# Mobile robot with a cobot arm for meter workshops

**Who and why**
- Public electricity utilities test and refurbish meters in their own workshops. Staff carry trays between racks and test benches and load each bench by hand.
- They want a driverless carrier with a flat deck and a collaborative arm that does both, among people and without fences.
- They buy by framework tender, so standard interfaces and on-site repair with hand tools count.

**Volume and price**
- 100 a year.
- Mid-priced: cost matters, after safety and uptime.

**Arm**
- 5 kg payload, gripper included, throughout its reach
- At least 950 mm from the arm's upright axis to the tool face
- Repeatability ±0.1 mm
- Tool face to ISO 9409-1-50-4-M6

**Carrier**
- Deck load 1000 N, spread; deck at most 850 mm high, with 700 x 600 mm free for trays
- At least 1.2 m/s; ramps of 1:12 with full load
- Body at most 1250 x 800 mm over its controls
- Turns on the spot in a 1400 mm aisle
- At most 300 kg unladen, for the goods lifts
- Six hours between charges, on 48 V

**Surroundings**
- Dry indoor workshops, IP20
- ISO 10218 for the arm, ISO 3691-4 for the carrier
- Existing docks touch three contacts in a row, 50 mm apart, 95 mm above the floor, with the pilot in the middle

**Service**
- Battery and electrics can be reached without taking off the arm.

**Maker**
- A machinery builder with sheet-metal, welding, machining and assembly shops. Its regular suppliers cover castings, forgings, mouldings, extrusions, printed plastics, rubber, electronics, drives and coatings.

# The design

## What the brief comes down to

I budget 240 kg for the robot. With 1000 N on the deck and 5 kg on the arm, about 345 kg roll.

- **Ramp:** 345 x 9.81 x 0.083 = 281 N, plus 2 % rolling drag (68 N), makes 349 N.
- **Arm:** 5 kg at full stretch, on top of the arm's own weight.
- **Accuracy:** 0.1 mm at about 1 m is 20 seconds of arc, so each joint must measure its output as well as its motor.
- **People:** the carrier must see all round, and the arm must feel contact.

## Choices that fix the layout

| Choice | Taken | Alternative | Why it loses |
|---|---|---|---|
| Steering | Two driven wheels at mid-length | Steered wheel at one end, fixed axle 380 mm behind the middle | The far corner sweeps √(910² + 355²) = 977 mm, so it needs a 1.95 m aisle |
| Suspension | Each drive wheel shares a rocker with a front caster | All six wheels rigid | At a ramp's foot the casters, 760 mm apart, lift the drive wheels 16 mm |
| Arm position | Near a rear corner, at x 400, y 200 | Middle of the deck | Reach past the side falls from 900 to 700 mm, and the deck is cut in two |
| Large gears | Size 25 | Size 32, 142 mm across | The 128 mm barrels would have to grow, and a heavier elbow loads the shoulder |

The corner position costs reach on the far side: 500 mm remain there. It leaves about 700 x 700 mm of clear deck behind the tray stop.

## Keeping the drive wheels on the floor

The rocker pivots 160 mm from the drive wheel and 220 mm from the front caster. The rear casters are fixed to the body. With the centre of mass near x = 25, the pivots carry 355/540 = 0.66 of the weight and the drive wheels 220/380 of that, or 0.38. The ramp then needs a friction of 349/(0.38 x 3384) = 0.27, and about 0.3 when it is climbed front first, since weight shifts to the rear casters. Polyurethane gives that on a dry floor.

At the foot of a 1:12 ramp the rocker tilts 4.8° and the body 1.4°. The difference of 3.4° lies within the 4.2° that the buffers allow.

Each wheel needs 349 x 0.09/2 = 16 N m; its gear motor is rated at 24. At 150 rpm a 180 mm wheel runs at 1.41 m/s.

One 20 mm shaft crosses the body. The wheels of each rocker put about 1120 N on it, along a line 81 mm outside its clamp: 1120 x 81/785 = 116 MPa, a third of the 350 or so at which the core of hardened shafting yields.

## Stacking battery, electrics and arm controller

A 3 mm steel channel is the keel. The battery lies above it on a shelf, with the electrics in bays round it. A slot from 167 to 207 mm above the floor gives two 275° safety scanners, at opposite corners, their view. The arm controller stands in the cabinet above.

Four 30 x 2 tubes surround the arm's foot, 150 by 180 mm apart. A tilting moment of 146 N m puts 146/0.15/2 = 490 N on each, about 2 MPa.

The deck is 10 mm aluminium. Posts along both sides carry it, 700 mm apart. If all 1000 N stood midway, a strip 700 mm wide would sag 1000 x 700³/(48 x 69,000 x 58,300) = 1.8 mm.

## Six joints, two sizes

The upper arm is 444 mm long. The forearm is 470 mm, offset by 110. The tool face lies √(80² + 101²) = 129 mm from the wrist axis. Reach is 444 + 483 + 129 = 1056 mm.

| Axis | Holding torque needed, N m | Rated / peak, N m |
|---|---|---|
| 1 | none on a level floor; acceleration only | 140 / 229 |
| 2 | 52 payload + about 94 links = 146 | 140 / 229 |
| 3 | 30 payload + about 31 links = 61 | 140 / 229 |
| 4, 5 | 6 payload + about 4 wrist = 10 | 30 / 70 |
| 6 | 5, with the load 100 mm off axis | 30 / 70 |

The payload's weight is taken at the tool face, and link weights are estimates. The large motor could hold 1.6 x 160 x 0.7 = 179 N m, so the gear sets the 140. Brakes of 1.4 and 0.5 N m hold 224 and 60 N m through the gears, friction left out, just under the gears' peaks. The crossed roller bearings' tilting load must be checked against the data sheet.

Each joint is a cartridge: frameless motor, strain wave gear, brake, dual encoder and torque sensor. It is built on the bench and screwed into its casting. Everything is hollow, so the cable runs inside.

## What is made, and how, at 100 a year

No hard tooling pays at this volume. Laser, press brake, sand moulds and powder printing suit it.

| Pieces | Material | Process | What it asks of the shape |
|---|---|---|---|
| Keel, main plate, shelf, rockers | Mild steel S235 | Laser, some bent, welded | Flat blanks, few bends |
| Skirts, cabinet panels | Steel DC01, 1.5 mm | Laser, corners rolled | One 40 mm corner radius |
| Carrier covers | Aluminium 5052-H32, 2 mm | Laser, corners rolled | Flat or wrapped round one end |
| Deck | Aluminium 6061-T6 | Routed | Work from one side |
| Tray stop | Aluminium 5052-H32, 2 mm | Laser, bent | Two bends; screws in the toe, where a key reaches them |
| Six arm links | Aluminium A356 | Sand-cast round one core, machined | Walls of about 4 mm, 3.3 on forearm and wrist; 2.5 mm stock on seats |
| Motor housings, end shields | Aluminium 6061-T6 | Turned | Round, drilled mostly from the ends |
| Output flanges | Aluminium 7075-T6 | Turned | Screw circles to suit the gear |
| Rotor shafts | Steel C45 | Turned, nose hardened, ground | Grinding stock on seats |
| Arm covers, bezels, grips | PA12 | Nylon powder printing | Thin shells with screw bosses |
| Light strips | Acrylic | Laser, bent hot | Foam tape behind, for heat growth |

Gears, motors, brakes, sensors, scanners, casters, battery, controller and pendant are bought.

## Cable through the joints

A red and a black core and one grey cable run from drive board to drive board. The tubes are 15 mm in bore in the large joints and 13 mm in the small. The controller limits the arm's drives to 15 A, or 30 A for a second.

In the carrier, looms hang along both sides under the top ring. Two contactors in series cut the drives' supply. Logic stays live, so the robot knows its position after a stop.

## Building it and getting back in

1. Weld and coat the chassis and the cabinet frame.
2. Fit rockers, wheels and casters.
3. Fit and wire the electrics; slide in the battery.
4. Hang skirts and covers; close the top.
5. Bolt on the cabinet, controller, panels, deck and tray stop.
6. Build the arm from the base outward, threading the cable.

The cabinet doors lift off their pins and give access to four lids over most of the electrics. Computer and wheel driver are reached through openings behind the side covers. The battery slides out at the front to a stop at 350 mm, where its centre is still 97 mm inside the shelf's edge.

## Check against the brief

- **5 kg throughout the reach:** missed for continuous holding. Axis 2 needs about 146 N m against 140 rated. Full load may pass through full stretch; work that stays there should keep to about 4.4 kg, and less if the load's centre lies beyond the tool face, or gear life shortens. The upper arm must become 80 mm shorter before release, which the model doesn't have yet: axis 2 then needs about 61 + (146 - 61) x 364/444 = 131 N m, and the reach of 976 mm still meets the brief, at the cost of 80 mm past the sides and along the deck. But the wrist then meets the deck sooner: with the elbow bent as drawn, it strikes when axis 2 leans about 47° further forward, where the longer arm clears it. So the limits of axes 2 and 3 over the deck and beside the shoulder have to be worked out with the new length. A load centred 100 mm beyond the tool face adds 5 N m, which leaves only 4 in hand on estimated link weights. So the castings' weight is to be calculated, and the bought parts weighed, before the casting pattern is ordered.
- **Reach 950 mm:** met, 1056, and 976 with the shorter upper arm.
- **Repeatability ±0.1 mm:** to be tested.
- **Tool face:** met, four M6 on a 50 mm circle, with a 31.5 mm pilot bore and a 6 mm pin hole.
- **Deck load:** met when spread: even all of it midway bends the deck with only 1000 x 700/4/11,700 = 15 MPa, and the alloy yields at about 240. I estimate 370 N m against tipping forward with the arm stretched out. All 1000 N on the front edge, 370 mm beyond the pivots, would use it up. So a tray stop 620 mm wide fills the front 100 mm of the deck. Its top falls forward at 45°, so that nothing can stand there: 1000 x 0.27 = 270 N m leaves 100 in hand, and about 700 x 700 mm stays clear. To be tested with 1000 N just behind the stop and the arm stretched forward; the rear casters must stay down.
- **Deck height and tray space:** met, 770 mm of the 850 allowed, and about 700 x 700 behind the tray stop where 700 x 600 is asked.
- **Speed:** met, 1.41 m/s against 1.2.
- **Ramp:** met by calculation, 16 N m a wheel of the 24 rated, or 17 if the robot weighs 269 kg; grip to be tested.
- **Body size:** met, 1132 x 721 mm over the buttons, within 1250 x 800. Turned outward, the upper arm passes the side by about 40 mm. So the arm travels turned to the rear, with the upper arm inboard and the forearm folded back over the deck; the fork then stays 355 - 200 - 120 = 35 mm inside the side.
- **Turning:** met, the body sweeps 1245 mm in the aisle of 1400.
- **Mass 300 kg:** to be weighed. The budget is 240; a tally of the pieces may reach 269.
- **Six hours on 48 V:** 48 x 60/420 = 6.9 h by calculation, with a new battery drained fully; to be tested. At 80 % of its capacity, when such a battery usually counts as worn, it gives 5.5 h. So the mean draw has to be measured, and unless it is 384 W or less, the battery must grow before release, to 66 Ah if the draw is 420 W.
- **IP20:** to be tested. The air outlets are 10 mm high, since slots of 14 would admit the 12.5 mm probe. They still open about 1400 mm² on each side, against 840 in front of each fan. The probe is to be tried at every other opening.
- **ISO 10218 and ISO 3691-4:** to be assessed and tested.
- **Dock:** contact positions met, 50 mm apart and 95 mm above the floor, with the pilot in the middle; docking to be tested.
- **Service:** met for the battery and most units. Charge diode, loudspeaker, fans, isolator, rear scanner and part of the interface board lie beside the openings; access to their screws, and to the front lid behind the low end of the doors, is to be tested. Joints, boards and most units are held by screws that hand keys fit, and the rest of the electrics mostly clip onto rails; changing a joint on site is still to be tried.
- **Price:** not costed; prices for the bought parts, castings and shop hours have to be gathered before release.

design.py (build123d, millimetres) builds the pieces and their assembly, and ends with product, the parts list, where each made piece names the folder of its shop programs. Its other words: bodies: what moves as one, the first standing still; joins: how the copies of a body hold; joints: a tree, each at 0 in the pose drawn; stops: copies that meet at the end of a range; couples: gears, screws, belts and cables; rolls: how it runs on the floor; cables: drawn only; order: each copy with the way it comes from, and how far; show: about six seconds of the product at work; along: threaded on before the wire is fixed; carries: the load of its use; yearly: how many are made in a year; spec: the ratings, loads, sizes and flows of such a product; drives: what moves each axis; tools: tool points with their payload. Part 1 of 5:

FILE: design.py
"""Mobile manipulator: a six-wheeled carrier, a cabinet with a flat deck, and a six-axis collaborative arm."""
import functools
import math
from collections import defaultdict
from types import SimpleNamespace

from build123d import *


# ---- Body: plan and levels
LENGTH, WIDTH, CORNER = 1060, 710, 40
END, SIDE = LENGTH / 2, WIDTH / 2
CLEARANCE, SKIRT_TOP, SLOT_TOP, CARRIER_TOP, DECK_TOP = 28, 167, 207, 435, 770
SEAM_X, SEAM = 460, 1  # upright seams beside the corners; half the gap between covers
COVER_T, BELT_T, PANEL_T, DECK_T, DECK_EDGE = 2, 3, 1.5, 10, 5  # thicknesses
EDGE_BREAK, THIN_BREAK = 0.3, 0.2  # on the cut edges that a hand meets, and on those of the rating plate

# ---- Chassis
KEEL_X, KEEL_Y, KEEL_T, ARCH_X, ARCH_TOP, ARCH_Y = 430, 135, 3, 45, 150, 12
MAIN_T, SHELF_T, RING_T, RING_W, LID_T = 4, 3, 6, 36, 3
MAIN_Z, SHELF_TOP, RING_TOP = SKIRT_TOP - MAIN_T, SLOT_TOP + SHELF_T, CARRIER_TOP - LID_T
RING_Z, BELT_IN, BELT_SPLIT = RING_TOP - RING_T, COVER_T + BELT_T, -190
POST, POST_T, POST_X, POST_Y = 40, 3, 335, KEEL_Y + 20
SHELF_WINDOWS = [(x0, x1, -100, 100) for x0, x1 in ((-300, -60), (-40, 180), (240, 335))]
MAIN_WINDOWS = [(x0, x1, y, y + 85) for x0, x1 in ((-300, -100), (125, 245)) for y in (-235, 150)]
SIDE_OPENINGS, FRONT_OPENING = [(-340, -100, 217, 300), (20, 350, 217, 283), (152, 238, 338, 394)], (370, 311)  # behind the covers: x and z; width and top
LOOM_RAIL, LOOM_RAIL_Y = (20, 3), 193
LINER_X, LINER_Y, LINER_CUT = 460, 285, 40
SIDE_SPACERS, END_SPACER_Y = (-380, 250), 175
MODULE_BOLTS, ARM_END_BOLTS = [(x, y) for x in (-POST_X, POST_X) for y in (-250, -80, 80, 250)], [(511, 140), (511, 315)]
LID_SCREWS = [(x, y) for x in (-150, 150) for y in (-328, 328)]
LOOM_HOLE, LOOM_D = (260, 0), 70
MODULE_DOWELS, DOWEL_HOLE = [(-POST_X, 0), (POST_X, 0)], 6.1
BAY_X, BAY_Y, BAY_MIDDLE = 427, 257, 115  # the bays for the electrics, at the ends and along the sides
SERVICE_LID, SERVICE_WINDOW, SERVICE_SCREWS = (374, 116), (340, 106), [(-179, 0), (179, 0)]
SERVICE_AT = [(BAY_MIDDLE, way * BAY_Y, 0) for way in (-1, 1)] + [(way * BAY_X, -125, 90) for way in (-1, 1)]  # x, y, turn

# ---- Running gear
HUB_CIRCLE, HUB_HOLE = 68, 20
TYRE_BAND, WHEEL_D, WHEEL_W, HUB_D, HUB_T, WHEEL_Y, AXLE_D, KEY, AXLE_Z = 4, 180, 50, 120, 28, 205, 20, 6, 90
GEARBOX_D, GEARBOX_L, GEARBOX_PILOT, GEARBOX_CIRCLE, SERVO, SERVO_L = 80, 55, 60, 70, 60, 115
MOTOR_SOCKETS = (22, 38, 54)  # from the motor's end: phases and brake, encoder, and the encoder's safe channels
# The body stands on four points: the pivots of two rockers, each of which joins a drive wheel and a front caster, and the rear casters, which are fast to it under the arm
ROCKER_Y, ROCKER_T, ROCKER_TOP, ROCKER_NOSE_Z, PIVOT_X, PIVOT_Z, PIVOT_D = 185, 12, 140, 106, -160, 66, 20
BOSS_D, BOSS_Y, BOSS_L, BUSH_D, BUSH_L, BUSH_FLANGE, SUPPORT_L, SUPPORT_HOLES, COLLAR_L = 40, 157.2, 66, 24, 18, 2, 20, 48, 15
PIVOT_PLAY = 0.04  # off the shaft: the bushes close to their nominal bore when they are pressed in
PINCH_SEAT, PINCH_Y, SLIT = 5, 14.5, 1.5
BUFFER_ARM, BUFFER_H, BUFFER_STUD, ROCK, END_PLAY, WHEEL_SLOT = 200, 8, 10, 4.2, 0.2, (160, 82)
CASTER_X, CASTER_Y, CASTER_H, CASTER_D, CASTER_TRAIL, CASTER_PLATE, CASTER_HOLES, PAD, PAD_T = 380, 245, 128, 100, 35, (105, 85), (80, 60), (110, 96), 8
OUTRIGGER_X, OUTRIGGER_Y, OUTRIGGER_Z, OUTRIGGER_T = (110, 260), 300, 100, 6

# ---- Carrier covers: levels, and slanted seams as x + z. The left side mirrors the right
HIGH_BAND, LOW_BAND, BUTTON_BAND = (338, 368), (291, 321), 390
SLANT_FRONT, SLANT_MID, SLANT_REAR, SKIRT_SLANTS = 200, 450, 677, (-115, 308)
GUARD_TOP, GUARD_X, GUARD_Y = 250, (419, 457), (263, 290)
STRIP_W, TICK_W, STRIP_Y, LED_BAR, LED_X, LED_Y = 9, 7, 49, 230, (-325, 315), 185
TAPE_T, TAPE_X = 0.5, 170  # elastic tape behind the light strips, since acrylic grows more than steel
STRIP_T = COVER_T - TAPE_T
VENT_W, VENTS = 7, [(-342 + 21 * k, 407 - 13.5 * k) for k in range(3)]
VENT_L, OUTLET_X, OUTLETS, OUTLET_H, OUTLET_SLANT = 157, 470, (362, 337), 10, 754
BUTTON_D, BUTTON_WAY, BUTTONS = 22.3, 24, [(301 + 39 * k, 410) for k in range(4)]
FRONT_STOP = (210, 400)
REAR_STOP, ISOLATOR_AT, ISOLATOR, ISOLATOR_POLES = (-210, 355), (210, 355), 48, 22
RELEASES, CHARGE_SOCKET = [(-120, 355), (-70, 355)], (100, 355)  # brake releases of wheels and arm
REAR_DEVICES = [REAR_STOP, ISOLATOR_AT, CHARGE_SOCKET, *RELEASES]
RATING_PLATE, RATING_AT = (130, 100), (198, 276)
RECESS_Z, RECESS_SLANTS, RECESS_DEPTH = (321, 359), (241, 433), 12
END_BEZEL, END_POCKET, CAMERA_DROP = (72, 56), (52, 40), 28
CAMERA, CAMERA_EARS, PANE = (36, 30, 22), 50, (34, 32)
FAN, FAN_T, FAN_HOLES, FAN_AT = 50, 15, 40, (-320, 394)
SCANNER_AT, SCANNER_HOOD, SCANNER_EARS = (474, 299), 84, [(-62, -30), (-62, 30)]
SIDE_SCREWS = {"vent": [(-443, 414), (-443, 378), (-165, 408), (-165, 378), (27, 408), (56, 378)], "hatch": [(59, 408), (116, 408), (116, 347), (230, 413), (298, 343)],
               "front": [(-378, 318), (-372, 219), (-131, 315), (-45, 219)], "rear": [(-73, 282), (-2, 219), (371, 265), (371, 219)],
               "nose upper": [(-470, 408), (-470, 378)], "nose lower": [(-470, 328), (-470, 262)], "buttons": [(455, 410)], "outlets": [(350, 355)], "tail": [(470, 275)]}
END_SCREWS = {"nose upper": [(256, 408), (256, 378)], "nose lower": [(256, 331), (240, 219)], "buttons": [(256, 410)], "outlets": [(280, 355)], "tail": [(256, 280), (240, 219)]}
GUARD_SCREWS = (460, 294, 228)  # x on the side, y on the end, z
BRACKET_W, BRACKET_LEG, BRACKET_T, BRACKET_HOLE = 60, 30, 2, 19
SIDE_BRACKETS, END_BRACKETS = {"front": [-400], "middle": [-200, 110], "rear": [230, 400]}, (-220, 220)
CHARGE_Z, CHARGE_WINDOW, CHARGE_PLATE, CHARGE_HOLES, CHARGE_WALL = 95, (140, 50), (180, 80), (160, 62), 5
CHARGE_T, CHARGE_SEAT, CHARGE_GAP, CHARGE_BRACKET = 10, 4.5, 1.5, 120  # the plate, its screws' seats, its gap to the skirt, and its bracket's height
CONTACT_D, CONTACT_T, CONTACT_SHANK, CONTACT_THREAD, CONTACT_PITCH, LUG_T, LUG_BARREL = 30, 12, 8, 9.5, 50, 2, (10, 18)

# ---- Cabinet
SILL_T, FRAME_T, FRAME_W = 4, 6, 50
SILL_TOP, DECK_Z = CARRIER_TOP + SILL_T, DECK_TOP - DECK_T
FRAME_Z = DECK_Z - FRAME_T
ZIG_LOW, ZIG_HIGH, ZIG_X = 502, 684, -287
GRIP_H, GRIP_L, GRIP_X, END_GRIP_L = 15, 100, 349, 310
DOOR_GRIP, END_GRIP, DOOR_FEET, DOOR_TILT = (22, 14, 6), (10, 0, 0), (-220, 220), 25  # pockets: depth, drop behind the sheet, fall of the top
ANGLE, ANGLE_T, SIDE_POSTS, END_POST_Y, STUD_IN = 30, 3, (-445, 0, 445), 255, 19
UPPER_STUDS = {-445: (530, 730), 0: (720,), 445: (720,)}
DOOR_MAGNETS = {-445: (470,), 0: (470, 650), 445: (470, 650)}
NOSE_STUDS, TAIL_STUDS = {"upper": (530, 730), "lower": (470,)}, {"upper": (720,), "lower": (470, 650)}
COLUMN, COLUMN_T, COLUMNS = 30, 2, [(x, y) for x in (POST_X, 485) for y in (110, 290)] + [(POST_X, -290), (-POST_X, -290), (-POST_X, 290)]
DECK_SCREWS = [(x, y) for x in (-490, 490) for y in (-270, 0)] + [(-490, 270)] + [(x, y) for x in (-220, -25, 170) for y in (-315, 315)]
DECK_RECESS, DECK_RECESS_AT = (100, 24, 1.5), (-GRIP_X, -320)
TRAY_STOP_X, TRAY_STOP_W, TRAY_STOP_TOE, TRAY_STOP_SCREWS = (-524, -430), 620, 20, [(-514, y) for y in (-240, -80, 80, 240)]
CONTROLLER, CONTROLLER_X, CONTROLLER_HOLES, CONTROLLER_FOOT = (400, 380, 190), -30, (430, 300), 4
CONTROLLER_PLUG, CONTROLLER_PLUGS = (24, 16, 120), (-100, -30, 30, 100, -65, 65)
PENDANT_AT, HOLDER, HOLDER_H, HOLDER_HOLES, PENDANT = (416, -155), 168, 68, 110, (258, 248, 24)
HOLDER_THROAT, HOLDER_FLARE, PENDANT_BACK = 152, (5, 9), 30

ARM_AT, ADAPTER_D, ADAPTER_T, ADAPTER_BORE, ADAPTER_CIRCLE = (400, 200), 254, 20, 70, 214
SHOULDER_Z, UPPER_ARM, ELBOW_OFFSET, FOREARM, WRIST_OFFSET, FLANGE_X = 265, 444, 110, 470, 80, 101
POSE = (164, 3, 38, -18, -41, 0)
RANGES = ((-180, 180), (-180, 180), (-225, 85), (-180, 180), (-180, 180), (-270, 270))
SPEEDS = (125, 125, 140, 200, 200, 200)
JOINT_GAP, WALL, LIGHT_WALL, DRAFT, STOCK = 1, 4, 3.3, math.tan(math.radians(1)), 2.5  # the light wall is for forearm and wrist, and for undercuts
FOOT, FOOT_T, FOOT_BORE, FOOT_HOLES, FOOT_SEAT, FOOT_SEAT_D, FOOT_PIN, FOOT_PINS = 165, 20, 138, 134, 10, 17, 6, [(75, -45), (-75, 45)]  # bore and dowels
BASE_R, BASE_TOP_R, BASE_H, BAND_H = (81, 76.5), 63, 168, 14
BARREL_R, MOUTH_Y, CAP_Y, CAP_H, CAP_CIRCLE, LIP_R = 64, 88, 98, 14, 116, 53
LIP_L, LUG_W, LUG_L, RIM_L = 2.5, 8, 11, 6  # inside a barrel: the lip and the lugs for its cap's screws, and the rim round its seal
CAP_WALL, CAP_DIMPLE = 2.3, (9, 1)
NECK_R, NECK_STEP_D = 61.5, 119
SWING_D, SWING_PLAY, SWING_SCREWS, SWING_SCREW_Z, SWING_SINK, SWING_PIN, SWING_LEDGE = 110, 0.1, 16, 7, 0.3, (50.5, 0), (92, 7)  # the flange in the shoulder's neck, and the ledge's bore and height
ARM_R, ARM_IN, ARM_MID, ARM_OUT, HATCH_Y, HATCH_D, HATCH_CIRCLE, HATCH_BORE = 65, 108, 150, 192, 174, 112, 103, 94
CHANNEL_Y, CHANNEL_Z, CHANNEL_SCREWS = 136, 80, [(x, z) for x in (-55, 55) for z in (100, UPPER_ARM - 100)]
TUBE_R, BEND_AT, BEND_ANGLE, ROLL_X, TUBE_END = 50.5, (95, 52), 62, 104, 260
LID_TILT, LID_OFFSET, LID_FROM, LID_WINDOW, ELBOW_SCREWS = 41, 58, 38, 64, [(u, v) for u, w in ((146, 27), (58, 30)) for v in (-w, w)]
TIE_SCREWS, TIE_THREAD = [(9, 0, 0), (BEND_ANGLE, 10, 20)], 8  # in the elbow's side: angle round the bend, way past it, tilt outward
FORK_X, FORK_R, FORK_IN, FORK_SEAM, FORK_OUT, FORK_SLOT, ROOT_X, ROOT_R, PASSAGE_X, PASSAGE_Y, PASSAGE_D, PASSAGE_L = 258, 50, 66, 86, 120, 80, 253, 42, 237, 30, 32, 60  # slot and passage
FORK_SCREWS = [(x, z) for x in (305, 423) for z in (-44, 44)] + [(FORK_X - 44, 0), (FOREARM + 44, 0)]
FORK_NOTCH = 15  # from the seam to where the wall beside a screw's seat ends, still 1.8 thick
FORK_POCKET, FORK_POCKET_DEPTH = (160, 60), 3  # lightens the floor of the slot
FORK_HOLLOW, FORK_HOLLOW_ARCS = (37.5, 6, 8), [(-135, 270)]  # groove in the fork's neck, inside the seal: radius, width and depth; start and angle
BEND_Y, WRIST_END, WRIST_CAP_H, SMALL_CIRCLE, SMALL_LIP_R = 60, 84, 12, 90, 41
HAND_X, HAND_END, HAND_R, SLEEVE_R, TAIL_CIRCLE, TAIL_LIP_R, TAIL_R, TAIL_H = 68, 105, (48, 43), (52, 46.5), 78, 35, 30, 22
TOOL_RING_D, TOOL_RING_L, TOOL_SOCKETS, TOOL_SOCKET_Z = 88, 18, (90, 180), 12.5
TOOL_HOLLOW, TOOL_HOLLOW_ARCS = (37.5, 6, 15), [(106, 58), (196, 238)]  # pockets between the sockets: radius, width and depth; start and angle
TOOL_SEAT, TOOL_SEAT_D, TOOL_BORE, PORT_THREAD, PORT_WAY, ADAPTER_SEAT, ADAPTER_SEAT_D, FOOT_PIN_DEPTH = 11, 7.5, 24, 7, 6.8, 6, 11, 9
TOOL_D, TOOL_CIRCLE, TOOL_PILOT, TOOL_THREAD, TOOL_PIN, TOOL_PIN_DEPTH = 62.98, 50, 31.5, 9, 6, 7  # ISO 9409-1-50-4-M6; the outside is 63 h8


def joint_size(**given):
    """A joint cartridge. Depths run inward from the mouth of its casting."""
    s = SimpleNamespace(**given)
    s.ring, s.case = s.plate + s.spline, s.plate + s.gear_l
    s.ledge = s.case + s.flange
    s.front = s.plate + s.wave + s.shaft_seal[2] + 7
    s.wall = s.case + 2
    s.stator = s.wall + 2 + s.winding
    s.end = s.stator + s.stack + s.winding + 3
    s.rear = s.end - 1
    s.shield = s.end + s.bearing[2] + 3
    s.back = s.shield + s.brake
    s.tip = s.back + 6
    s.head = s.back + STANDOFF
    s.board = s.head + BOARD_T + STANDOFF
    s.tube_end = s.head + 9
    s.hub = s.bearing[0] - 1
    s.seal_d, s.register_d = s.pocket_d + 5, s.body_d + 2
    return s


# ---- Joint cartridges: size 25 gears on axes 1 to 3, size 17 on axes 4 to 6
# Peak torque is the gear's limit, and the brakes slip just under it. Rated torque is the less of what the motor holds through the gear, at 70 %,
# and the highest mean that the gear bears
STANDOFF, BOARD_D, BOARD_BORE, BOARD_T, BOARD_CIRCLE, BOARD_NOTCH, SEAL_DEPTH, BRAKE_THREAD, LEAD_SLOT = 10, 68, 16, 1.6, 56, 28.5, 3, 10, 6
PLAY, REGISTER_PLAY, DOWEL_PLAY, DOWEL_GRIP, SEAL_SQUEEZE, SPIGOT_PLAY, RELIEF = 0.04, 0.12, 0.2, 0.02, 0.8, 1.5, 0.5
FLAT_DEPTH, ROTOR_TURN, SCALE_D, SCALE_GAP, SET_SCREW_L, CIRCLIP_T, GROOVE_W = 0.45, 60, 40, 1, 4, 1.2, 1.3  # grooves to DIN 471
OUTPUT_RIM, OUTPUT_FACE, BRAKE_TEETH, BRAKE_TOOTH = 2.5, 2, 12, (1, 3)  # the tooth's height and width
SINK, SINK_T, SINK_W, SINK_X, SINK_THREAD, THERMAL_PAD, THERMAL_GAP = (25, 45), 4, 36, -38, 7, (15, 36, 1.5), 1.2
WAIST_WALL, WAIST_W, WAIST_ANGLE = 2.5, 12, 88
# The faces of the gears are those of SHG-25 and SHG-17 units without end plates: gear_d, gear_l, pilot_d, twelve holes on circle,
# and a circular spline out_d across and spline high with sixteen screws on the circle of output
LARGE = joint_size(name="Large", ratio=160, rated=140, peak=229, gear_d=110, gear_l=34, pilot_d=88, circle=102, out_d=85, spline=12, output=(77, 4, 25, 6), flex_r=31, wave=10,
                   pocket_d=113, bolt=4, bolt_l=40, hold_l=25, flange=6, ledge_t=12, plate=14,
                   sensor_d=92, sensor=10, inner=(52, 8, 6, 16), outer=(80, 5, 16), floor=8, pin=4, way_d=66, relief_d=71, body_d=90, stator_d=76, gap_d=48, stack=25, winding=6,
                   bearing=(25, 37, 7), snap=(38.2, 2.3, 1.5), core_d=28, web_d=33, shaft_seal=(28, 35, 4), nose_seal=(22, 28, 4), groove_d=22.9, shaft_bore=20, tube=(18, 15),
                   brake=16, brake_d=72, brake_l=20, brake_turn=0, lead_r=34, lead_d=2.2, sink=True)
SMALL = joint_size(name="Small", ratio=120, rated=30, peak=70, gear_d=80, gear_l=26.5, pilot_d=60, circle=74, out_d=60, spline=7.5, output=(54, 3, 16, 4), flex_r=22, wave=7,
                   pocket_d=84, bolt=3, bolt_l=30, hold_l=20, flange=5, ledge_t=7, plate=10,
                   sensor_d=64, sensor=8, inner=(32, 8, 4, 12), outer=(53, 4, 12), floor=6, pin=3, way_d=38, relief_d=47, body_d=62, stator_d=50, gap_d=31, stack=13, winding=4,
                   bearing=(20, 27, 4), snap=(27.8, 1.75, 1.2), core_d=22, web_d=25, shaft_seal=(22, 28, 4), nose_seal=(18, 24, 3), groove_d=18, shaft_bore=16, tube=(15, 13),
                   brake=16, brake_d=48, brake_l=20, brake_turn=30, lead_r=24, lead_d=1.6, sink=False)

# ---- Electrical units on the shelf: place, size, rating, grams
UNITS = {"Computer": ((-195, -252), (200, 150, 60), "fanless navigation computer 24 V 40 W with gyroscope", 1900),
         "Router": ((BAY_X - 2, -90), (90, 110, 40), "wireless router 24 V 6 W", 350),
         "Wheel driver": ((-195, 245), (190, 120, 50), "two-channel servo driver 48 V 2 x 30 A with 24 V logic supply, safe torque off, brake outputs and release input", 1100),
         "Converter": ((BAY_X - 2, -250), (100, 130, 40), "DC-DC converter 48 V to 24 V 300 W", 650),
         "Charge diode": ((BAY_X - 2, 150), (100, 60, 36), "ideal diode module 60 V 30 A with two inputs and a 32 A fuse", 300),
         "Loudspeaker": ((-410, 240), (60, 60, 36), "loudspeaker 24 V 5 W", 150)}
RAIL_L, POWER_RAIL, SAFETY_RAIL = 350, (BAY_MIDDLE, BAY_Y), (BAY_MIDDLE, -BAY_Y)  # EN 60715 top-hat rail 35 x 7.5
RAIL_UNITS = {"Breaker": (POWER_RAIL, [91], (36, 84, 72), "two-pole circuit breaker 48 V DC 50 A", 250),
              "Contactor": (POWER_RAIL, [-131, -86, 132], (45, 84, 90), "safety contactor 48 V DC 63 A with mirror contact, coil 24 V with suppressor", 480),
              "Precharge relay": (POWER_RAIL, [-48], (30, 84, 72), "force-guided relay, coil 24 V, with 22 ohm 25 W precharge resistor", 160),
              "Distribution block": (POWER_RAIL, [20], (105, 84, 60), "distribution block 48 V 80 A, three potentials, 14 terminals of 16 mm2, three of them fused", 380),
              "Safety controller": (SAFETY_RAIL, [-95], (120, 100, 110), "safety controller 24 V with a motion monitor for two safety encoders, scanner, stop and feedback inputs, and Ethernet", 640),
              "Terminal block": (SAFETY_RAIL, [0], (60, 60, 48), "fused terminal block 24 V 8 ways", 200),
              "Network switch": (SAFETY_RAIL, [70], (60, 84, 90), "Ethernet switch 24 V 4 W, 7 ports", 250),
              "Arm fuse holder": (SAFETY_RAIL, [130], (36, 84, 60), "two-way holder with 10 x 38 DC fuses of 15 A and 1.5 A", 130)}
BATTERY, BATTERY_FACE, BATTERY_SCREWS, BATTERY_TONGUE, BATTERY_T = (570, 254, 98), (350, 14), (26, 78), (20, 120), 3  # face: width and lower edge
BATTERY_PLUGS = {"load": ((-40, 55), (37, 16)), "charge": ((20, 55), (30, 12)), "bus": ((60, 55), (12, 12))}
MOUNT, MOUNT_T, CLIP, CLIP_T = (28, 98), 8, (180, 25), 4
BATTERY_X = -POST_X - POST / 2 - MOUNT_T
GUIDE_X, GUIDE_W, GUIDE_T, GUIDE_PLAY, GUIDE_FLARE, BATTERY_TRAVEL = (-520, 60), 20, 6, 1.5, (30, 10), 350
BATTERY_STOP = (-480, BATTERY[1] / 2 + 7)
UNIT_PLUG, UNIT_PLUG_PITCH, TERMINAL_PITCH = (18, 8), 26, 15
IO_BOARD, IO_HOLES, IO_AT = (80, 60), (70, 50), (BAY_X - 12, 40)
ANTENNAS = (-120, 120)

CLEAR = {2.5: 2.9, 3: 3.4, 4: 4.5, 5: 5.5, 6: 6.6, 8: 9, 10: 11}
COVER_HOLE, SHELL_HOLE = 4.2, 3.8  # for M3 in sheet covers and in printed ones
CLINCH = {4: (5.4, 7.9, 2), 5: (6.4, 8.7, 2), 6: (8.7, 11, 4)}  # self-clinching nuts: hole, body, height
PITCH = {3: 0.5, 4: 0.7, 5: 0.8, 6: 1, 8: 1.25, 10: 1.5}
CAP_HEAD = {3: (5.5, 2.5), 4: (7, 3), 5: (8.5, 4), 6: (10, 5), 8: (13, 6), 10: (16, 8)}  # ISO 4762: head, key
BUTTON_HEAD = {3: (5.7, 1.65, 2), 4: (7.6, 2.2, 2.5), 5: (9.5, 2.75, 3)}  # ISO 7380: head, height, key
SUNK_HEAD, SUNK_KEY = {3: 6.72, 4: 8.96, 5: 11.2}, {3: 2, 4: 2.5, 5: 3}  # ISO 10642
CUT = Mode.SUBTRACT


# ======== Features

def plane(origin, normal, x_dir=(1, 0, 0)):
    return Plane(origin, x_dir=x_dir, z_dir=normal)


def ring(d, count, start=0):
    """Evenly spaced places on a circle."""
    return [(d / 2 * math.cos(a), d / 2 * math.sin(a)) for a in (math.radians(start + 360 * k / count) for k in range(count))]


def grid(length, width, at=(0, 0)):
    return [(at[0] + i * length / 2, at[1] + j * width / 2) for i in (-1, 1) for j in (-1, 1)]


def both(spots):
    return [(side * u, v) for u, v in spots for side in (-1, 1)]


def about(spots, at):
    return [(at[0] + x, at[1] + y) for x, y in spots]


def outline(points, on=Plane.XY):
    """A sketch through (u, v) corners; a third number rounds that corner."""
    corners = [p[:2] for p in points]
    area = sum(a[0] * b[1] - b[0] * a[1] for a, b in zip(corners, corners[1:] + corners[:1]))
    with BuildSketch(on) as sketch:
        Polygon(*(corners if area > 0 else corners[::-1]), align=None)
        for u, v, radius in (p for p in points if len(p) == 3):
            fillet(sketch.vertices().sort_by_distance((u, v, 0))[0], radius)
    return sketch.sketch


def prism(points, low, high, on=Plane.XY, mode=Mode.ADD, taper=0):
    extrude(outline(points, on.offset(low)), high - low, dir=on.z_dir, taper=taper, mode=mode)


def turned(points, on=Plane.XY, mode=Mode.ADD):
    """Revolves a half section of (radius, height) corners about the plane's normal."""
    revolve(outline(points, Plane(on.origin, on.x_dir, -on.y_dir)), Axis(on.origin, on.z_dir), mode=mode)


def rounds(d, low, high, spots=((0, 0),), on=Plane.XY, mode=Mode.ADD):
    with Locations(on.offset((low + high) / 2)), Locations(*spots):
        Cylinder(d / 2, abs(high - low), mode=mode)


def holes(d, low, high, spots=((0, 0),), on=Plane.XY):
    rounds(d, low, high, spots, on, CUT)


def tapped(d, top, depth, spots, on=Plane.XY, fine=None):
    """Blind threads, down from top, with the tap drill's run-out."""
    pitch = fine or PITCH[d]
    holes(d, top - depth, top, spots, on)
    holes(round(d - pitch + 0.001, 1), top - depth - 2.5 * pitch, top, spots, on)


def sunk(d, top, spots, on=Plane.XY):
    """90 degree seats for ISO 10642 heads."""
    with Locations(on.offset(top + 1)), Locations(*spots):
        Cone(0, SUNK_HEAD[d] / 2 + 1, SUNK_HEAD[d] / 2 + 1, align=(Align.CENTER, Align.CENTER, Align.MAX), mode=CUT)


def blocks(length, width, low, high, spots=((0, 0),), on=Plane.XY, radius=0, mode=Mode.ADD):
    with BuildSketch(on.offset(low)) as sketch:
        with Locations(*spots):
            RectangleRounded(length, width, radius) if radius else Rectangle(length, width)
    extrude(sketch.sketch, high - low, dir=on.z_dir, mode=mode)


def slots(length, width, low, high, spots, on=Plane.XY, mode=CUT):
    with BuildSketch(on.offset(low)) as sketch:
        with Locations(*spots):
            SlotOverall(length, width)
    extrude(sketch.sketch, high - low, dir=on.z_dir, mode=mode)


def lugs(width, reach, low, high, spots, on=Plane.XY, mode=Mode.ADD):
    """Radial bars with round ends, from each spot to the radius reach."""
    with BuildSketch(on.offset(low)) as sketch:
        for x, y in spots:
            r = math.hypot(x, y)
            with Locations((x * (r + reach) / (2 * r), y * (r + reach) / (2 * r))):
                SlotCenterToCenter(abs(r - reach), width, math.degrees(math.atan2(y, x)))
    extrude(sketch.sketch, high - low, dir=on.z_dir, mode=mode)


def arc_slots(radius, width, low, high, arcs, on=Plane.XY):
    """Round-ended pockets along a circle; an arc is its start and its angle."""
    with BuildSketch(on.offset(low)) as sketch:
        for start, angle in arcs:
            with BuildLine(mode=Mode.PRIVATE) as arc:
                CenterArc((0, 0), radius, start, angle)
            SlotArc(arc.wire(), width)
    extrude(sketch.sketch, high - low, dir=on.z_dir, mode=CUT)


def hexagon(flats, low, high, on=Plane.XY, mode=Mode.ADD):
    prism(ring(flats / math.cos(math.pi / 6), 6), low, high, on, mode)


def tube(bore, d, low, high, on=Plane.XY, mode=Mode.ADD):
    turned([(bore / 2, low), (d / 2, low), (d / 2, high), (bore / 2, high)], on, mode)


def stadium(section, length, on, mode=Mode.ADD):
    """A bar along the plane's x with round ends: a half section (radius, height), extruded and revolved."""
    with BuildPart() as bar:
        whole = section[1:-1] + [(-p[0], *p[1:]) for p in section[-2:0:-1]]
        across = Plane(on.origin, on.y_dir, on.x_dir)
        extrude(outline(whole, across), length, dir=on.x_dir)
        for x, way in ((0, 1), (length, -1)):
            centre = on.origin + on.x_dir * x
            revolve(outline(section, Plane(centre, on.y_dir * way, on.x_dir * way)), Axis(centre, on.z_dir), 180)
    add(bar.part, mode=mode)


def crossing(shape):
    """The edges where two round bodies meet."""
    return shape.edges().filter_by(GeomType.BSPLINE)


def mirrored(shape, about=Plane.XZ):
    with BuildPart() as part:
        add(shape)
        mirror(about=about, mode=Mode.REPLACE)
    return part.part


# ======== Standard parts

def make_cap_screw(d, length):
    head, key = CAP_HEAD[d]
    with BuildPart() as part:
        turned([(0, -length), (0.4 * d, -length), (d / 2, 0.1 * d - length), (d / 2, 0), (head / 2, 0), (head / 2, 0.9 * d), (head / 2 - 0.1 * d, d), (0, d)])
        hexagon(key, 0.45 * d, d, mode=CUT)
    return part.part


def make_button_screw(d, length):
    head, height, key = BUTTON_HEAD[d]
    with BuildPart() as part:
        turned([(0, -length), (0.4 * d, -length), (d / 2, 0.1 * d - length), (d / 2, 0), (head / 2, 0), (head / 2, 0.25 * height), (0.4 * head, 0.62 * height), (0.22 * head, height), (0, height)])
        hexagon(key, 0.3 * height, height, mode=CUT)
    return part.part


def make_sunk_screw(d, length):
    with BuildPart() as part:
        turned([(0, -length), (0.4 * d, -length), (d / 2, 0.1 * d - length), (d / 2, (d - SUNK_HEAD[d]) / 2), (SUNK_HEAD[d] / 2, 0), (0, 0)])
        hexagon(SUNK_KEY[d], -0.4 * d, 0, mode=CUT)
    return part.part


def make_tapping_screw():
    with BuildPart() as part:
        turned([(0, -9.5), (0.3, -9.5), (1.45, -7.2), (1.45, 0), (2.75, 0), (2.75, 1.4), (1.8, 2.4), (0, 2.4)])
        blocks(3, 0.7, 1, 2.4, mode=CUT)
        blocks(0.7, 3, 1, 2.4, mode=CUT)
    return part.part


def make_set_screw():
    with BuildPart() as part:
        turned([(0, -SET_SCREW_L), (1, -SET_SCREW_L), (1.5, 0.5 - SET_SCREW_L), (1.5, 0), (0, 0)])
        hexagon(1.5, -2, 0, mode=CUT)
    return part.part


def make_pin(d, length):
    lead = d / 10
    with BuildPart() as part:
        turned([(0, 0), (d / 2 - lead, 0), (d / 2, lead), (d / 2, length - lead), (d / 2 - lead, length), (0, length)])
    return part.part


def make_disc(d, height):
    with BuildPart() as part:
        rounds(d, 0, height)
    return part.part


def make_ring(bore, d, height):
    with BuildPart() as part:
        tube(bore, d, 0, height)
    return part.part


def make_nut(d, flats, height):
    with BuildPart() as part:
        hexagon(flats, 0, height)
        holes(d, 0, height)
    return part.part


def make_lock_nut(d, flats, height):
    with BuildPart() as part:
        hexagon(flats, 0, 0.75 * height)
        turned([(0, 0.75 * height), (0.47 * flats, 0.75 * height), (0.4 * flats, height), (0, height)])
        holes(d, 0, height)
    return part.part


def make_clinch_nut(d):
    hole, body, height = CLINCH[d]
    with BuildPart() as part:
        turned([(d / 2, -0.9), (hole / 2, -0.9), (hole / 2, 0), (body / 2, 0), (body / 2, height), (d / 2, height)])
    return part.part


def make_standoff():
    with BuildPart() as part:
        hexagon(5, 0, STANDOFF)
        rounds(3, -6, 0)
        holes(3, STANDOFF - 6, STANDOFF)
    return part.part


def make_shaft_seal(bore, d, width):
    """Drawn free: its rim is squeezed in the seat, and its lip lies on the shaft. The open side, +z, faces the grease."""
    r, lip = d / 2 + 0.1, bore / 2 - 0.2
    with BuildPart() as part:
        turned([(r, 0), (r, width), (r - 1.1, width), (r - 1.1, 1.2), (lip + 1.4, 1.2), (lip + 1.2, width - 0.5), (lip, width - 1), (lip + 0.6, 0)])
    return part.part


def make_circlip(s):
    r = s.groove_d / 2
    with BuildPart() as part:
        rounds(s.groove_d + 5, 0, CIRCLIP_T, [(-0.5, 0)])
        eyes = [(r + 1.6, -3), (r + 1.6, 3)]
        rounds(4.4, 0, CIRCLIP_T, eyes)
        holes(2, 0, CIRCLIP_T, eyes)
        holes(s.groove_d, 0, CIRCLIP_T)
        blocks(12, 2, 0, CIRCLIP_T, [(r, 0)], mode=CUT)
    return part.part


def make_snap_ring(s):
    """For a bore, without lugs, so that it touches the bearing's outer ring only."""
    d, width, t = s.snap
    with BuildPart() as part:
        tube(d - 2 * width, d, 0, t)
        blocks(10, 6, 0, t, [(d / 2, 0)], mode=CUT)
    return part.part


def race(s):
    """Diameters at which the inner ring ends and the outer one begins."""
    bore, d, _ = s.bearing
    return bore + 0.32 * (d - bore), bore + 0.34 * (d - bore)


# ======== Joint cartridge. Origin: the mouth of the casting; +z is the output side.

def case_bolts(s):
    return ring(s.circle, 12, 15)


def hold_bolts(s):
    return ring(s.gear_d - 8, 2)


def output_bolts(s):
    return ring(s.output[0], 16, 11.25)


def output_seat(s):
    return s.plate - s.output[3]


def link_bolts(s):
    return ring(s.outer[0], 8, 22.5)


def link_pin(s):
    return ring(s.outer[0], 1)


def brake_bolts(s):
    return ring((s.body_d + s.stator_d) / 2, 3, s.brake_turn)


def hold_seat(s):
    return s.ledge - 1 - s.hold_l


def wave_span(s):
    """The wave generator's hub."""
    return s.plate + 4, s.plate + 4 + s.wave


def flat_at(s):
    return s.hub / 2 - FLAT_DEPTH


def keyed_bore(s, low, high):
    """The bore of a hub on the rotor shaft, with its flat."""
    with BuildSketch(Plane.XY.offset(low)) as sketch:
        Circle(s.hub / 2)
        with Locations((flat_at(s) + PLAY + s.hub / 2, 0)):
            Rectangle(s.hub, s.hub, mode=CUT)
    extrude(sketch.sketch, high - low, mode=CUT)


def roller_depth(s):
    return (s.ring + s.case - 4) / 2


def make_gear_case(s):
    """Outer ring of the crossed roller bearing, with the hat-shaped flexspline."""
    seat, mid, r = s.pilot_d / 2, -roller_depth(s), s.out_d / 2 + 0.05
    with BuildPart() as part:
        turned([(r, -s.ring), (s.gear_d / 2, -s.ring), (s.gear_d / 2, -s.case), (seat, -s.case), (seat, 2.2 - s.case), (s.flex_r, 2.2 - s.case), (s.flex_r, -s.plate - 1),
                (s.flex_r + 0.8, -s.plate - 1), (s.flex_r + 0.8, 3.2 - s.case), (r, 3.2 - s.case), (r, mid - 2.5), (r + 2.5, mid), (r, mid + 2.5)])
        holes(CLEAR[s.bolt], -s.case, 0, case_bolts(s))
        holes(CLEAR[3], -s.case, 0, hold_bolts(s))
        holes(6, -hold_seat(s), 0, hold_bolts(s))
    return part.part


def output_thread(s):
    """The depth of the threads in the bearing's inner ring."""
    return 2 * s.output[1] + 1


def make_gear_output(s):
    """Circular spline and inner ring of the crossed roller bearing; the screws pass through the first into the second."""
    mid, r, bore, d = -roller_depth(s), s.out_d / 2, s.flex_r + 0.9, s.output[1]
    with BuildPart() as part:
        turned([(bore, -s.plate), (r, -s.plate), (r, mid + 2.5), (r + 2.5, mid), (r, mid - 2.5), (r, 4 - s.case), (bore, 4 - s.case)])
        holes(CLEAR[d], -s.ring, -s.plate, output_bolts(s))
        holes(d, -s.ring - output_thread(s), -s.ring, output_bolts(s))
    return part.part


def output_flange_section(s):
    """From the sensor's side: its spigot, the rim that centres on the circular spline, the seat of the nose seal, and the bore for the cable tube."""
    bore, seal, pilot, face = s.tube[0] / 2, s.nose_seal[1] / 2, (s.out_d + PLAY / 2) / 2, -OUTPUT_FACE
    r, low, floor = s.out_d / 2 + OUTPUT_RIM, -s.plate - OUTPUT_RIM, s.nose_seal[2] - s.plate
    return [(bore + 2.2, -0.5), (bore + 4.2, -0.5), (bore + 4.5, -0.8), (bore + 4.5, face), (r - 0.4, face), (r, face - 0.4), (r, low + 0.4), (r - 0.4, low), (pilot + 0.4, low), (pilot, low + 0.4),
            (pilot, -s.plate), (seal + 0.4, -s.plate), (seal, 0.4 - s.plate), (seal, floor), (bore, floor), (bore, -4.3), (bore + 0.3, -4), (bore + 2.2, -4)]


def make_output_flange(s):
    """Closes the gear, and takes its torque from the circular spline in to the sensor's hub. Flange sealant and thread lock keep the grease in."""
    d = s.output[1]
    with BuildPart() as part:
        turned(output_flange_section(s))
        holes(CLEAR[d], -s.plate, 0, output_bolts(s))
        holes(CAP_HEAD[d][0] + 0.5, -output_seat(s), 0, output_bolts(s))
        holes(s.inner[2], -s.plate, 0, ring(*s.inner[:2]))
    return part.part


def make_wave_generator(s):
    """It is bonded to the rotor shaft; the flat clocks it."""
    top, bottom = wave_span(s)
    with BuildPart() as part:
        rounds(2 * s.flex_r - 0.2, 3 - bottom, 3 - top)
        rounds(s.hub + 8, -bottom, -top)
        holes(2 * s.flex_r - 12, -top, 0)
        keyed_bore(s, -bottom, -top)
    return part.part


def sensor_seat(s):
    return s.sensor - s.inner[2] - 0.5


def make_torque_sensor(s):
    circle, count, d, _ = s.inner
    flex = (circle + CAP_HEAD[d][0] + s.outer[0] - s.outer[1] + 1) / 2
    with BuildPart() as part:
        r = s.sensor_d / 2
        turned([(s.tube[1] / 2, s.sensor), (r - 0.5, s.sensor), (r, s.sensor - 0.5), (r, -1), (flex / 2, -1), (flex / 2, -2), (s.tube[0] / 2 + 4.52, -2), (s.tube[0] / 2 + 4.52, 0), (s.tube[1] / 2, 0)])
        tube(flex - 2, flex + 2, 3, s.sensor, mode=CUT)
        holes(CLEAR[d], -2, s.sensor, ring(circle, count))
        holes(CAP_HEAD[d][0] + 1, sensor_seat(s), s.sensor, ring(circle, count))
        holes(s.outer[1], -2, s.sensor, link_bolts(s))
        holes(s.pin + PLAY / 2, s.sensor - 6, s.sensor, link_pin(s))
    return part.part


def cable_tube_section(s):
    r, bore = (s.tube[0] - PLAY) / 2, s.tube[1] / 2
    return [(bore, -1.1), (bore + 0.5, -0.6), (r + 2, -0.6), (r + 2, -4), (r, -4), (r, 0.3 - s.tube_end), (r - 0.3, -s.tube_end), (bore, -s.tube_end)]


def make_cable_tube(s):
    """Brings the output angle to the back of the joint, and shields the cable from the rotor."""
    with BuildPart() as part:
        turned(cable_tube_section(s))
    return part.part


def seal_floor(s):
    return s.front - 1


def snap_groove(s):
    """Its depths; the ring lies on the deeper flank."""
    far = s.front + s.bearing[2] + s.snap[2]
    return far - s.snap[2] - 0.1, far


def motor_housing_section(s):
    """Its nose reaches into the flexspline. There a web parts the seat of the shaft seal from that of the front bearing, which is N7."""
    body, seat, bore, rim, register = s.body_d / 2, (s.bearing[1] - DOWEL_GRIP) / 2, s.stator_d / 2, s.gear_d / 2, (s.register_d - REGISTER_PLAY) / 2
    pilot, nose, seal, floor = (s.pilot_d - PLAY) / 2, s.bearing[1] / 2 + 3.5, s.shaft_seal[1] / 2, -seal_floor(s)
    tip = floor + s.shaft_seal[2]
    return [(seal + 0.4, tip), (nose - 0.4, tip), (nose, tip - 0.4), (nose, 2 - s.case), (pilot - 0.4, 2 - s.case), (pilot, 1.6 - s.case), (pilot, -s.case), (rim, -s.case), (rim, -s.ledge),
            (register, -s.ledge), (register, 1 - s.ledge - s.ledge_t), (body, -s.ledge - s.ledge_t), (body, 0.5 - s.end), (body - 0.5, -s.end), (bore + 0.5, -s.end), (bore, 0.5 - s.end),
            (bore, -s.stator), (bore - 1, -s.stator), (bore - 1, -s.wall), (seat + 0.4, -s.wall), (seat, 0.4 - s.wall), (seat, -s.front), (s.web_d / 2, -s.front),
            (s.web_d / 2, floor), (seal, floor), (seal, tip - 0.4)]


def waist_radius(s):
    return s.stator_d / 2 + WAIST_WALL + WAIST_W / 2


def waist_starts(s):
    return [s.brake_turn + 120 * k + (120 - WAIST_ANGLE) / 2 for k in range(3)]


def make_motor_housing(s):
    """Between the brake's three screws it is milled down to a thin wall."""
    with BuildPart() as part:
        turned(motor_housing_section(s))
        holes(s.snap[0], *(-depth for depth in snap_groove(s)))
        arc_slots(waist_radius(s), WAIST_W, -s.end, -s.ledge - s.ledge_t, [(start, WAIST_ANGLE) for start in waist_starts(s)])
        holes(CLEAR[s.bolt], -s.ledge, 0, case_bolts(s))
        holes(3, -s.ledge, 0, hold_bolts(s))
        tapped(3, s.end, BRAKE_THREAD, [(x, -y) for x, y in brake_bolts(s)], plane((0, 0, 0), (0, 0, -1)))
    return part.part


def make_stator(s):
    with BuildPart() as part:
        tube(s.gap_d + 1, s.stator_d - PLAY, -s.stator - s.stack, -s.stator)
        tube(s.gap_d + 3, s.stator_d - 4, -s.stator - s.stack - s.winding, s.winding - s.stator)
    return part.part


def make_magnet_ring(s):
    with BuildPart() as part:
        tube(s.core_d + PLAY, s.gap_d, -s.stator - s.stack, -s.stator)
    return part.part


def bearing_seat(s):
    return s.bearing[0] + 0.01  # k5


def seat_span(s):
    """The front bearing's seat ends just inside its ring, so that the sleeve bears on the ring."""
    return s.front + 0.1, s.front + s.bearing[2]


def rotor_shaft_section(s, grind=0):
    """From the gear: the hardened nose that runs in a seal, the hub for wave generator and sleeve, a bearing, the magnets, a bearing, and the hub for brake and encoder."""
    seat, nose, bore = bearing_seat(s) / 2 + grind, s.nose_seal[0] / 2 + grind, s.shaft_bore / 2
    hub, core = (s.hub - PLAY) / 2, s.core_d / 2
    start, stub, step, shoulder = nose_span(s) + seat_span(s)
    brake = s.shield + 2
    return [(bore, -start), (nose - grind - 0.3, -start), (nose, -start - 0.3 - grind), (nose, -stub - grind / 2), (hub, -stub - 0.5), (hub, -step), (seat - 0.3, -step), (seat, -step - 0.4),
            (seat, -shoulder), (core, -shoulder), (core, 3 - s.stator), (core + 2, 3 - s.stator), (core + 2, -s.stator), (core, -s.stator), (core, 0.3 - s.rear), (core - 0.3, -s.rear),
            (seat, -s.rear), (seat, 0.3 - brake), (seat - 0.3, -brake), (hub, -brake), (hub, 0.3 - s.tip), (hub - 0.3, -s.tip), (bore, -s.tip)]


def nose_span(s):
    return s.plate - s.nose_seal[2] + 0.5, wave_span(s)[0] - GROOVE_W - 2


def flat_spans(s):
    return [(-wave_span(s)[1] - 0.5, -nose_span(s)[1]), (-s.tip, -s.shield - 2)]


def make_rotor_shaft(s):
    with BuildPart() as part:
        turned(rotor_shaft_section(s))
        tube(s.groove_d, s.bearing[0], -wave_span(s)[0], GROOVE_W - wave_span(s)[0], mode=CUT)
        for low, high in flat_spans(s):
            blocks(4, 20, low, high, [(flat_at(s) + 2, 0)], mode=CUT)
    return part.part


def seal_sleeve_section(s, grind=0):
    r, bore, top, low = s.shaft_seal[0] / 2 + grind, s.hub / 2 - grind, -wave_span(s)[1], -s.front
    return [(bore, top), (r - grind - 0.3, top), (r, top - 2 * (grind + 0.3)), (r, low), (bore + grind + 0.3, low), (bore, low + 0.3 + grind)]


def make_seal_sleeve(s):
    """The shaft seal runs on it. It stands between the wave generator and the front bearing, and holds that on its shoulder."""
    with BuildPart() as part:
        turned(seal_sleeve_section(s))
    return part.part


def make_inner_ring(s):
    """With the row of balls, which runs in the outer ring's groove."""
    with BuildPart() as part:
        tube(s.bearing[0], race(s)[0], 0, s.bearing[2])
        tube(s.bearing[0], race(s)[1] + 1, 0.3 * s.bearing[2], 0.7 * s.bearing[2])
    return part.part


def make_outer_ring(s):
    with BuildPart() as part:
        tube(race(s)[1], s.bearing[1], 0, s.bearing[2])
        holes(race(s)[1] + 1.04, 0.3 * s.bearing[2] - 0.02, 0.7 * s.bearing[2] + 0.02)
    return part.part


def make_wave_spring(s):
    with BuildPart() as part:
        tube(sum(s.bearing[:2]) / 2 + 0.5, s.bearing[1] - 0.5, -1.1, 0)  # its waves stand higher when free, and are pressed to 0.8 when fitted
    return part.part


def end_shield_section(s):
    body, seat, spigot, floor = s.body_d / 2, s.bearing[1] / 2 + 0.01, (s.stator_d - REGISTER_PLAY) / 2, s.rear + s.bearing[2] + 0.8
    return [(seat + 0.4, 2 - s.end), (spigot - 0.4, 2 - s.end), (spigot, 1.6 - s.end), (spigot, -s.end), (body, -s.end), (body, 0.4 - s.shield), (body - 0.4, -s.shield),
            (seat - 2.2, -s.shield), (seat - 2.2, -floor), (seat, -floor), (seat, 1.6 - s.end)]


SINK_FACE = plane((SINK_X, 0, 4 - LARGE.shield), (-1, 0, 0), (0, 1, 0))
SINK_SCREWS = both([(SINK_W / 2 - 8, 0)])


def make_end_shield(s):
    """The rear bearing floats in it. The motor's leads, with their plug, are laid into its slot."""
    with BuildPart() as part:
        turned(end_shield_section(s))
        holes(CLEAR[3], -s.shield, 0, brake_bolts(s))
        lugs(LEAD_SLOT, s.body_d, -s.shield, 0, [(0, s.lead_r)], mode=CUT)
        if s.sink:
            blocks(s.body_d, s.body_d, 0, 20, on=SINK_FACE, mode=CUT)
            tapped(3, 0, SINK_THREAD, SINK_SCREWS, SINK_FACE)
    return part.part


SINK_AT = Pos(SINK_X - SINK_T, -SINK_W / 2, THERMAL_GAP - LARGE.board) * Location(plane((0, SINK_W, 0), (0, -1, 0)))
SINK_BACK = Plane(SINK_AT.inverse() * SINK_FACE.offset(SINK_T).location)


def make_heat_sink():
    """An angle that takes the heat of a large joint's bridge to the end shield, and so to the casting."""
    short, long = SINK
    with BuildPart() as part:
        prism([(0, 0), (short, 0), (short, SINK_T), (SINK_T, SINK_T), (SINK_T, long), (0, long)], 0, SINK_W)
        holes(CLEAR[3], -SINK_T, 0, SINK_SCREWS, SINK_BACK)
        sunk(3, 0, SINK_SCREWS, SINK_BACK)
    return part.part


def board_bolts():
    return ring(BOARD_CIRCLE, 3, 0)


def make_brake(s):
    """Mounting plate with three ears, armature, springs and coil."""
    with BuildPart() as part:
        rounds(s.brake_d, -s.back, -s.shield)
        lugs(6.4, s.brake_d / 2 - 4, -s.shield - 4, -s.shield, brake_bolts(s))
        lugs(6, 20, -s.back, -s.shield, board_bolts())
        holes(s.bearing[0] + 5, -s.back, 0)
        holes(s.brake_d - 7.8, -s.shield - 6.1, -s.shield - 2.9)
        holes(CLEAR[3], -s.back, 0, brake_bolts(s))
        holes(3, -s.back, 7 - s.back, board_bolts())
        blocks(6, 20, -s.back, 0, [(0, s.lead_r + 7)], mode=CUT)
    return part.part


def brake_spline(s, low, high, play=0, mode=Mode.ADD):
    root, (height, width) = s.hub / 2 + 1.5, BRAKE_TOOTH
    with BuildSketch(Plane.XY.offset(low)) as sketch:
        with PolarLocations(root, BRAKE_TEETH):
            Rectangle(2 * (height + play), width + play)
        Circle(root + play)
    extrude(sketch.sketch, high - low, mode=mode)


def make_brake_hub(s):
    """It is bonded to the rotor shaft, over its flat."""
    with BuildPart() as part:
        brake_spline(s, -s.back - 1, -s.shield - 2)
        keyed_bore(s, -s.back - 1, -s.shield)
    return part.part


def make_brake_disc(s):
    """It floats on the hub's spline."""
    with BuildPart() as part:
        rounds(s.brake_d - 8, -s.shield - 6, -s.shield - 3)
        brake_spline(s, -s.back, -s.shield, PLAY, CUT)
    return part.part


# The encoder is inductive: one head between two scales, each read from its own side. Set screws hold the scales.

def set_screw_seats(s):
    """The tops of the set screws: the first bears on the rotor shaft's flat, the second on the cable tube."""
    return [plane((r + SET_SCREW_L, 0, 2.5 - depth), (1, 0, 0), (0, 1, 0)) for r, depth in ((flat_at(s), s.tip), ((s.tube[0] - PLAY) / 2, s.tube_end))]


def make_motor_encoder_ring(s):
    hub, face = s.hub / 2 + SET_SCREW_L, SCALE_GAP - s.head
    with BuildPart() as part:
        turned([(0, -s.back - 1), (hub, -s.back - 1), (hub, -s.tip), (SCALE_D / 2, face + 1.5), (SCALE_D / 2, face), (hub - 2, face), (hub - 2, -s.tip), (0, -s.tip)])
        keyed_bore(s, -s.tip, -s.back)
        holes(3, -SET_SCREW_L - 1, 1, on=set_screw_seats(s)[0])
    return part.part


def make_encoder_head(s):
    """The bearing in its boss steadies the end of the cable tube, which turns only as fast as the joint."""
    with BuildPart() as part:
        rounds(SCALE_D + 4, -s.head - BOARD_T, -s.head)
        lugs(7, SCALE_D / 2 - 2, -s.head - BOARD_T, -s.head, board_bolts())
        rounds(s.tube[0] + 7, -s.head, 3.5 - s.head)
        holes(s.tube[0] + 0.02, -s.tube_end, 0)
        holes(3.2, -s.tube_end, 0, board_bolts())
    return part.part


def make_output_encoder_ring(s):
    face = -s.head - BOARD_T - SCALE_GAP
    with BuildPart() as part:
        tube(s.tube[0], SCALE_D, face - 1, face)
        tube(s.tube[0], s.tube[0] + 2 * SET_SCREW_L + 0.5, -s.tube_end, face)
        holes(3, -SET_SCREW_L - 1, 1, on=set_screw_seats(s)[1])
    return part.part

def make_joint_seal(s):
    """Drawn free: its rim is squeezed in the seat, and its lip by the next link."""
    r, lip = s.seal_d / 2 + 0.2, JOINT_GAP + SEAL_SQUEEZE
    with BuildPart() as part:
        turned([(r, -SEAL_DEPTH), (r, -1.2), (r - 2.2, -1.2), (r - 1.2, lip), (r - 2.2, lip), (r - 3.5, -1.2), (r - 3.5, -SEAL_DEPTH)])
    return part.part


def make_drive_board():
    with BuildPart() as part:
        tube(BOARD_BORE, BOARD_D, 0, BOARD_T)
        holes(3.2, 0, BOARD_T, board_bolts())
        slots(20, 8, 0, BOARD_T, [(BOARD_NOTCH + 10, 0)], Plane((0, 0, 0), x_dir=(0, -1, 0), z_dir=(0, 0, 1)))  # for the leads of motor and brake
    return part.part


def make_board_bush():
    """Snaps into the board's bore, and keeps its edge off the cable that twists there."""
    r = BOARD_BORE / 2
    with BuildPart() as part:
        turned([(r - 1.2, 1), (r + 1, 1), (r + 1, 0), (r, 0), (r, -BOARD_T), (r + 0.3, -BOARD_T), (r - 0.5, -BOARD_T - 1.6), (r - 1.2, -BOARD_T - 1.6)])
    return part.part


# ======== Links. Each has its origin on its own axis; x points forward at the zero pose.

ALONG_Y = plane((0, 0, 0), (0, 1, 0))
BASE_SEAT = Plane.XY.offset(BASE_H)
BARREL_SEAT = plane((0, -MOUTH_Y, 0), (0, -1, 0))
ELBOW_NECK = plane((0, -MOUTH_Y, UPPER_ARM), (0, -1, 0), (-1, 0, 0))
ROLL_SEAT = plane((ROLL_X, 0, 0), (-1, 0, 0), (0, 1, 0))
ROLL_NECK = plane((ROLL_X, 0, ELBOW_OFFSET), (-1, 0, 0), (0, 1, 0))
BEND_SEAT = plane((0, BEND_Y, 0), (0, 1, 0))
BEND_NECK = plane((FOREARM, BEND_Y, 0), (0, 1, 0))
HAND_SEAT = plane((HAND_X, 0, WRIST_OFFSET), (1, 0, 0), (0, 0, 1))
SWING_NECK = Plane.XY.offset(BASE_H - SHOULDER_Z)
CAP_FACE = plane((0, CAP_Y, 0), (0, 1, 0))
TUBE_FACE = plane((TUBE_END, 0, 0), (1, 0, 0), (0, 1, 0))
WRIST_FACE = plane((0, -WRIST_END, 0), (0, -1, 0))
TAIL_FACE = plane((-HAND_END, 0, WRIST_OFFSET), (-1, 0, 0), (0, 1, 0))
HATCHES = [plane((0, -HATCH_Y, 0), (0, -1, 0), (0, 0, 1)), plane((0, -HATCH_Y, UPPER_ARM), (0, -1, 0), (0, 0, -1))]
ARM_PLANE = plane((0, 0, 0), (0, -1, 0), (0, 0, 1))
CHANNEL_FACE = plane((0, -CHANNEL_Y, 0), (0, 1, 0), (0, 0, 1))
FORK_FACE = plane((0, FORK_SEAM, 0), (0, 1, 0))
LID_NORMAL = Vector(-math.sin(math.radians(LID_TILT)), 0, math.cos(math.radians(LID_TILT)))
LID_FACE = plane(LID_NORMAL * LID_OFFSET, LID_NORMAL, (LID_NORMAL.Z, 0, -LID_NORMAL.X))
CAP_SCREWS, SMALL_SCREWS, TAIL_SCREWS, HATCH_SCREWS = ring(CAP_CIRCLE, 4), ring(SMALL_CIRCLE, 3, 60), ring(TAIL_CIRCLE, 3, 90), ring(HATCH_CIRCLE, 3)
CHANNEL_SPOTS = [(z, x) for x, z in CHANNEL_SCREWS]
COVER_SEAT, COVER_THREAD = 4, 7  # plastic under the head of a cover screw, and the depth of its thread


def barrel_room(s, seat, length, room, lip, lip_l=LIP_L):
    """The cored room of a barrel: stock in the seat, a ledge, and a lip at the far end."""
    pocket, register, behind, end = s.pocket_d / 2 - STOCK, s.register_d / 2 - STOCK, s.ledge + s.ledge_t, lip_l - length
    turned([(0, 0), (pocket, 0), (pocket, STOCK - s.ledge, 3), (register, STOCK - s.ledge), (register, -behind), (room[0], -behind, 3), (room[1], end + 0.6 * min(lip_l, 10)), (lip, end), (lip, -length), (0, -length)], seat)


def seat_sleeve(s, seat, r):
    """Metal that a crossing core leaves round a barrel's seat."""
    behind = s.ledge + s.ledge_t
    turned([(0, 0), (r, 0), (r, -s.ledge - 2.5), (r - 5, -behind), (0, -behind)], seat, CUT)


def screw_lugs(spots, face):
    """Metal that a barrel's core leaves for the screws of its cap."""
    lugs(LUG_W, math.hypot(*spots[0]) + 8, -LUG_L, 0, spots, face, CUT)


def undercut_span(s):
    return 1 - s.ledge, -RIM_L


def undercut(s, seat, r):
    """Takes the wall round a gear down to the light wall; r is the outside of the barrel."""
    holes(2 * (r - LIGHT_WALL), *undercut_span(s), on=seat)


def machine_seat(s, seat):
    """Where a cartridge goes in: seal seat, pocket, register and twelve threads."""
    register, behind = s.register_d / 2, s.ledge + s.ledge_t
    turned([(0, 0), (s.seal_d / 2, 0), (s.seal_d / 2, -SEAL_DEPTH), (s.pocket_d / 2, -SEAL_DEPTH), (s.pocket_d / 2, -s.ledge), (register + 0.5, -s.ledge), (register, -s.ledge - 0.5), (register, -behind), (0, -behind)], seat, CUT)
    holes(s.bolt, -behind - 0.5, -s.ledge, case_bolts(s), seat)


def machine_neck(s, neck, spot=True):
    """Where a link sits on a torque sensor: pilot bore, dowel and bolts. It bears on the outer ring only, and is relieved over the hub."""
    r, back, bolts = (s.sensor_d + PLAY) / 2, s.sensor + s.floor, link_bolts(s)
    turned([(0, JOINT_GAP), (r + 0.5, JOINT_GAP), (r, JOINT_GAP + 0.5), (r, s.sensor), (0, s.sensor)], neck, CUT)
    holes(s.relief_d, s.sensor, s.sensor + RELIEF, on=neck)
    holes(CLEAR[s.outer[1]], s.sensor, back, bolts, neck)
    holes(s.pin + DOWEL_PLAY, s.sensor, back + 2, link_pin(s), neck)
    if spot:
        holes(CAP_HEAD[s.outer[1]][0] + 1.5, back, back + 6, bolts, neck)


def neck_room(s, neck):
    rounds(s.sensor_d - 2 * STOCK, JOINT_GAP, s.sensor - STOCK, on=neck)
    rounds(s.way_d, JOINT_GAP, s.sensor + s.floor + 4, on=neck)


def adapter_section():
    r = ADAPTER_D / 2
    return [(ADAPTER_BORE / 2, 0), (r - 1, 0), (r, 1), (r, 8), (r - 9, ADAPTER_T), (ADAPTER_BORE / 2 + 1, ADAPTER_T), (ADAPTER_BORE / 2, ADAPTER_T - 1)]


ADAPTER_BOLTS = [p for start in (-14, 14) for p in ring(ADAPTER_CIRCLE, 4, start)]


def make_adapter_plate():
    with BuildPart() as part:
        turned(adapter_section())
        holes(10, 0, ADAPTER_T, grid(FOOT_HOLES, FOOT_HOLES))
        holes(FOOT_PIN - DOWEL_GRIP, ADAPTER_T - FOOT_PIN_DEPTH, ADAPTER_T, FOOT_PINS)
        holes(CLEAR[6], 0, ADAPTER_T, ADAPTER_BOLTS)
        holes(ADAPTER_SEAT_D, ADAPTER_T - ADAPTER_SEAT, ADAPTER_T, ADAPTER_BOLTS)
        chamfer(part.edges(Select.LAST).group_by(Axis.Z)[-1], EDGE_BREAK)
    return part.part


SOCKET_FACE = plane((FOOT / 2 + 2, 0, 32), (1, 0, 0), (0, 1, 0))
BASE_SOCKETS, SOCKET_SEAT, SOCKET_THREAD = [(-15, 0), (15, 0)], 20, 18
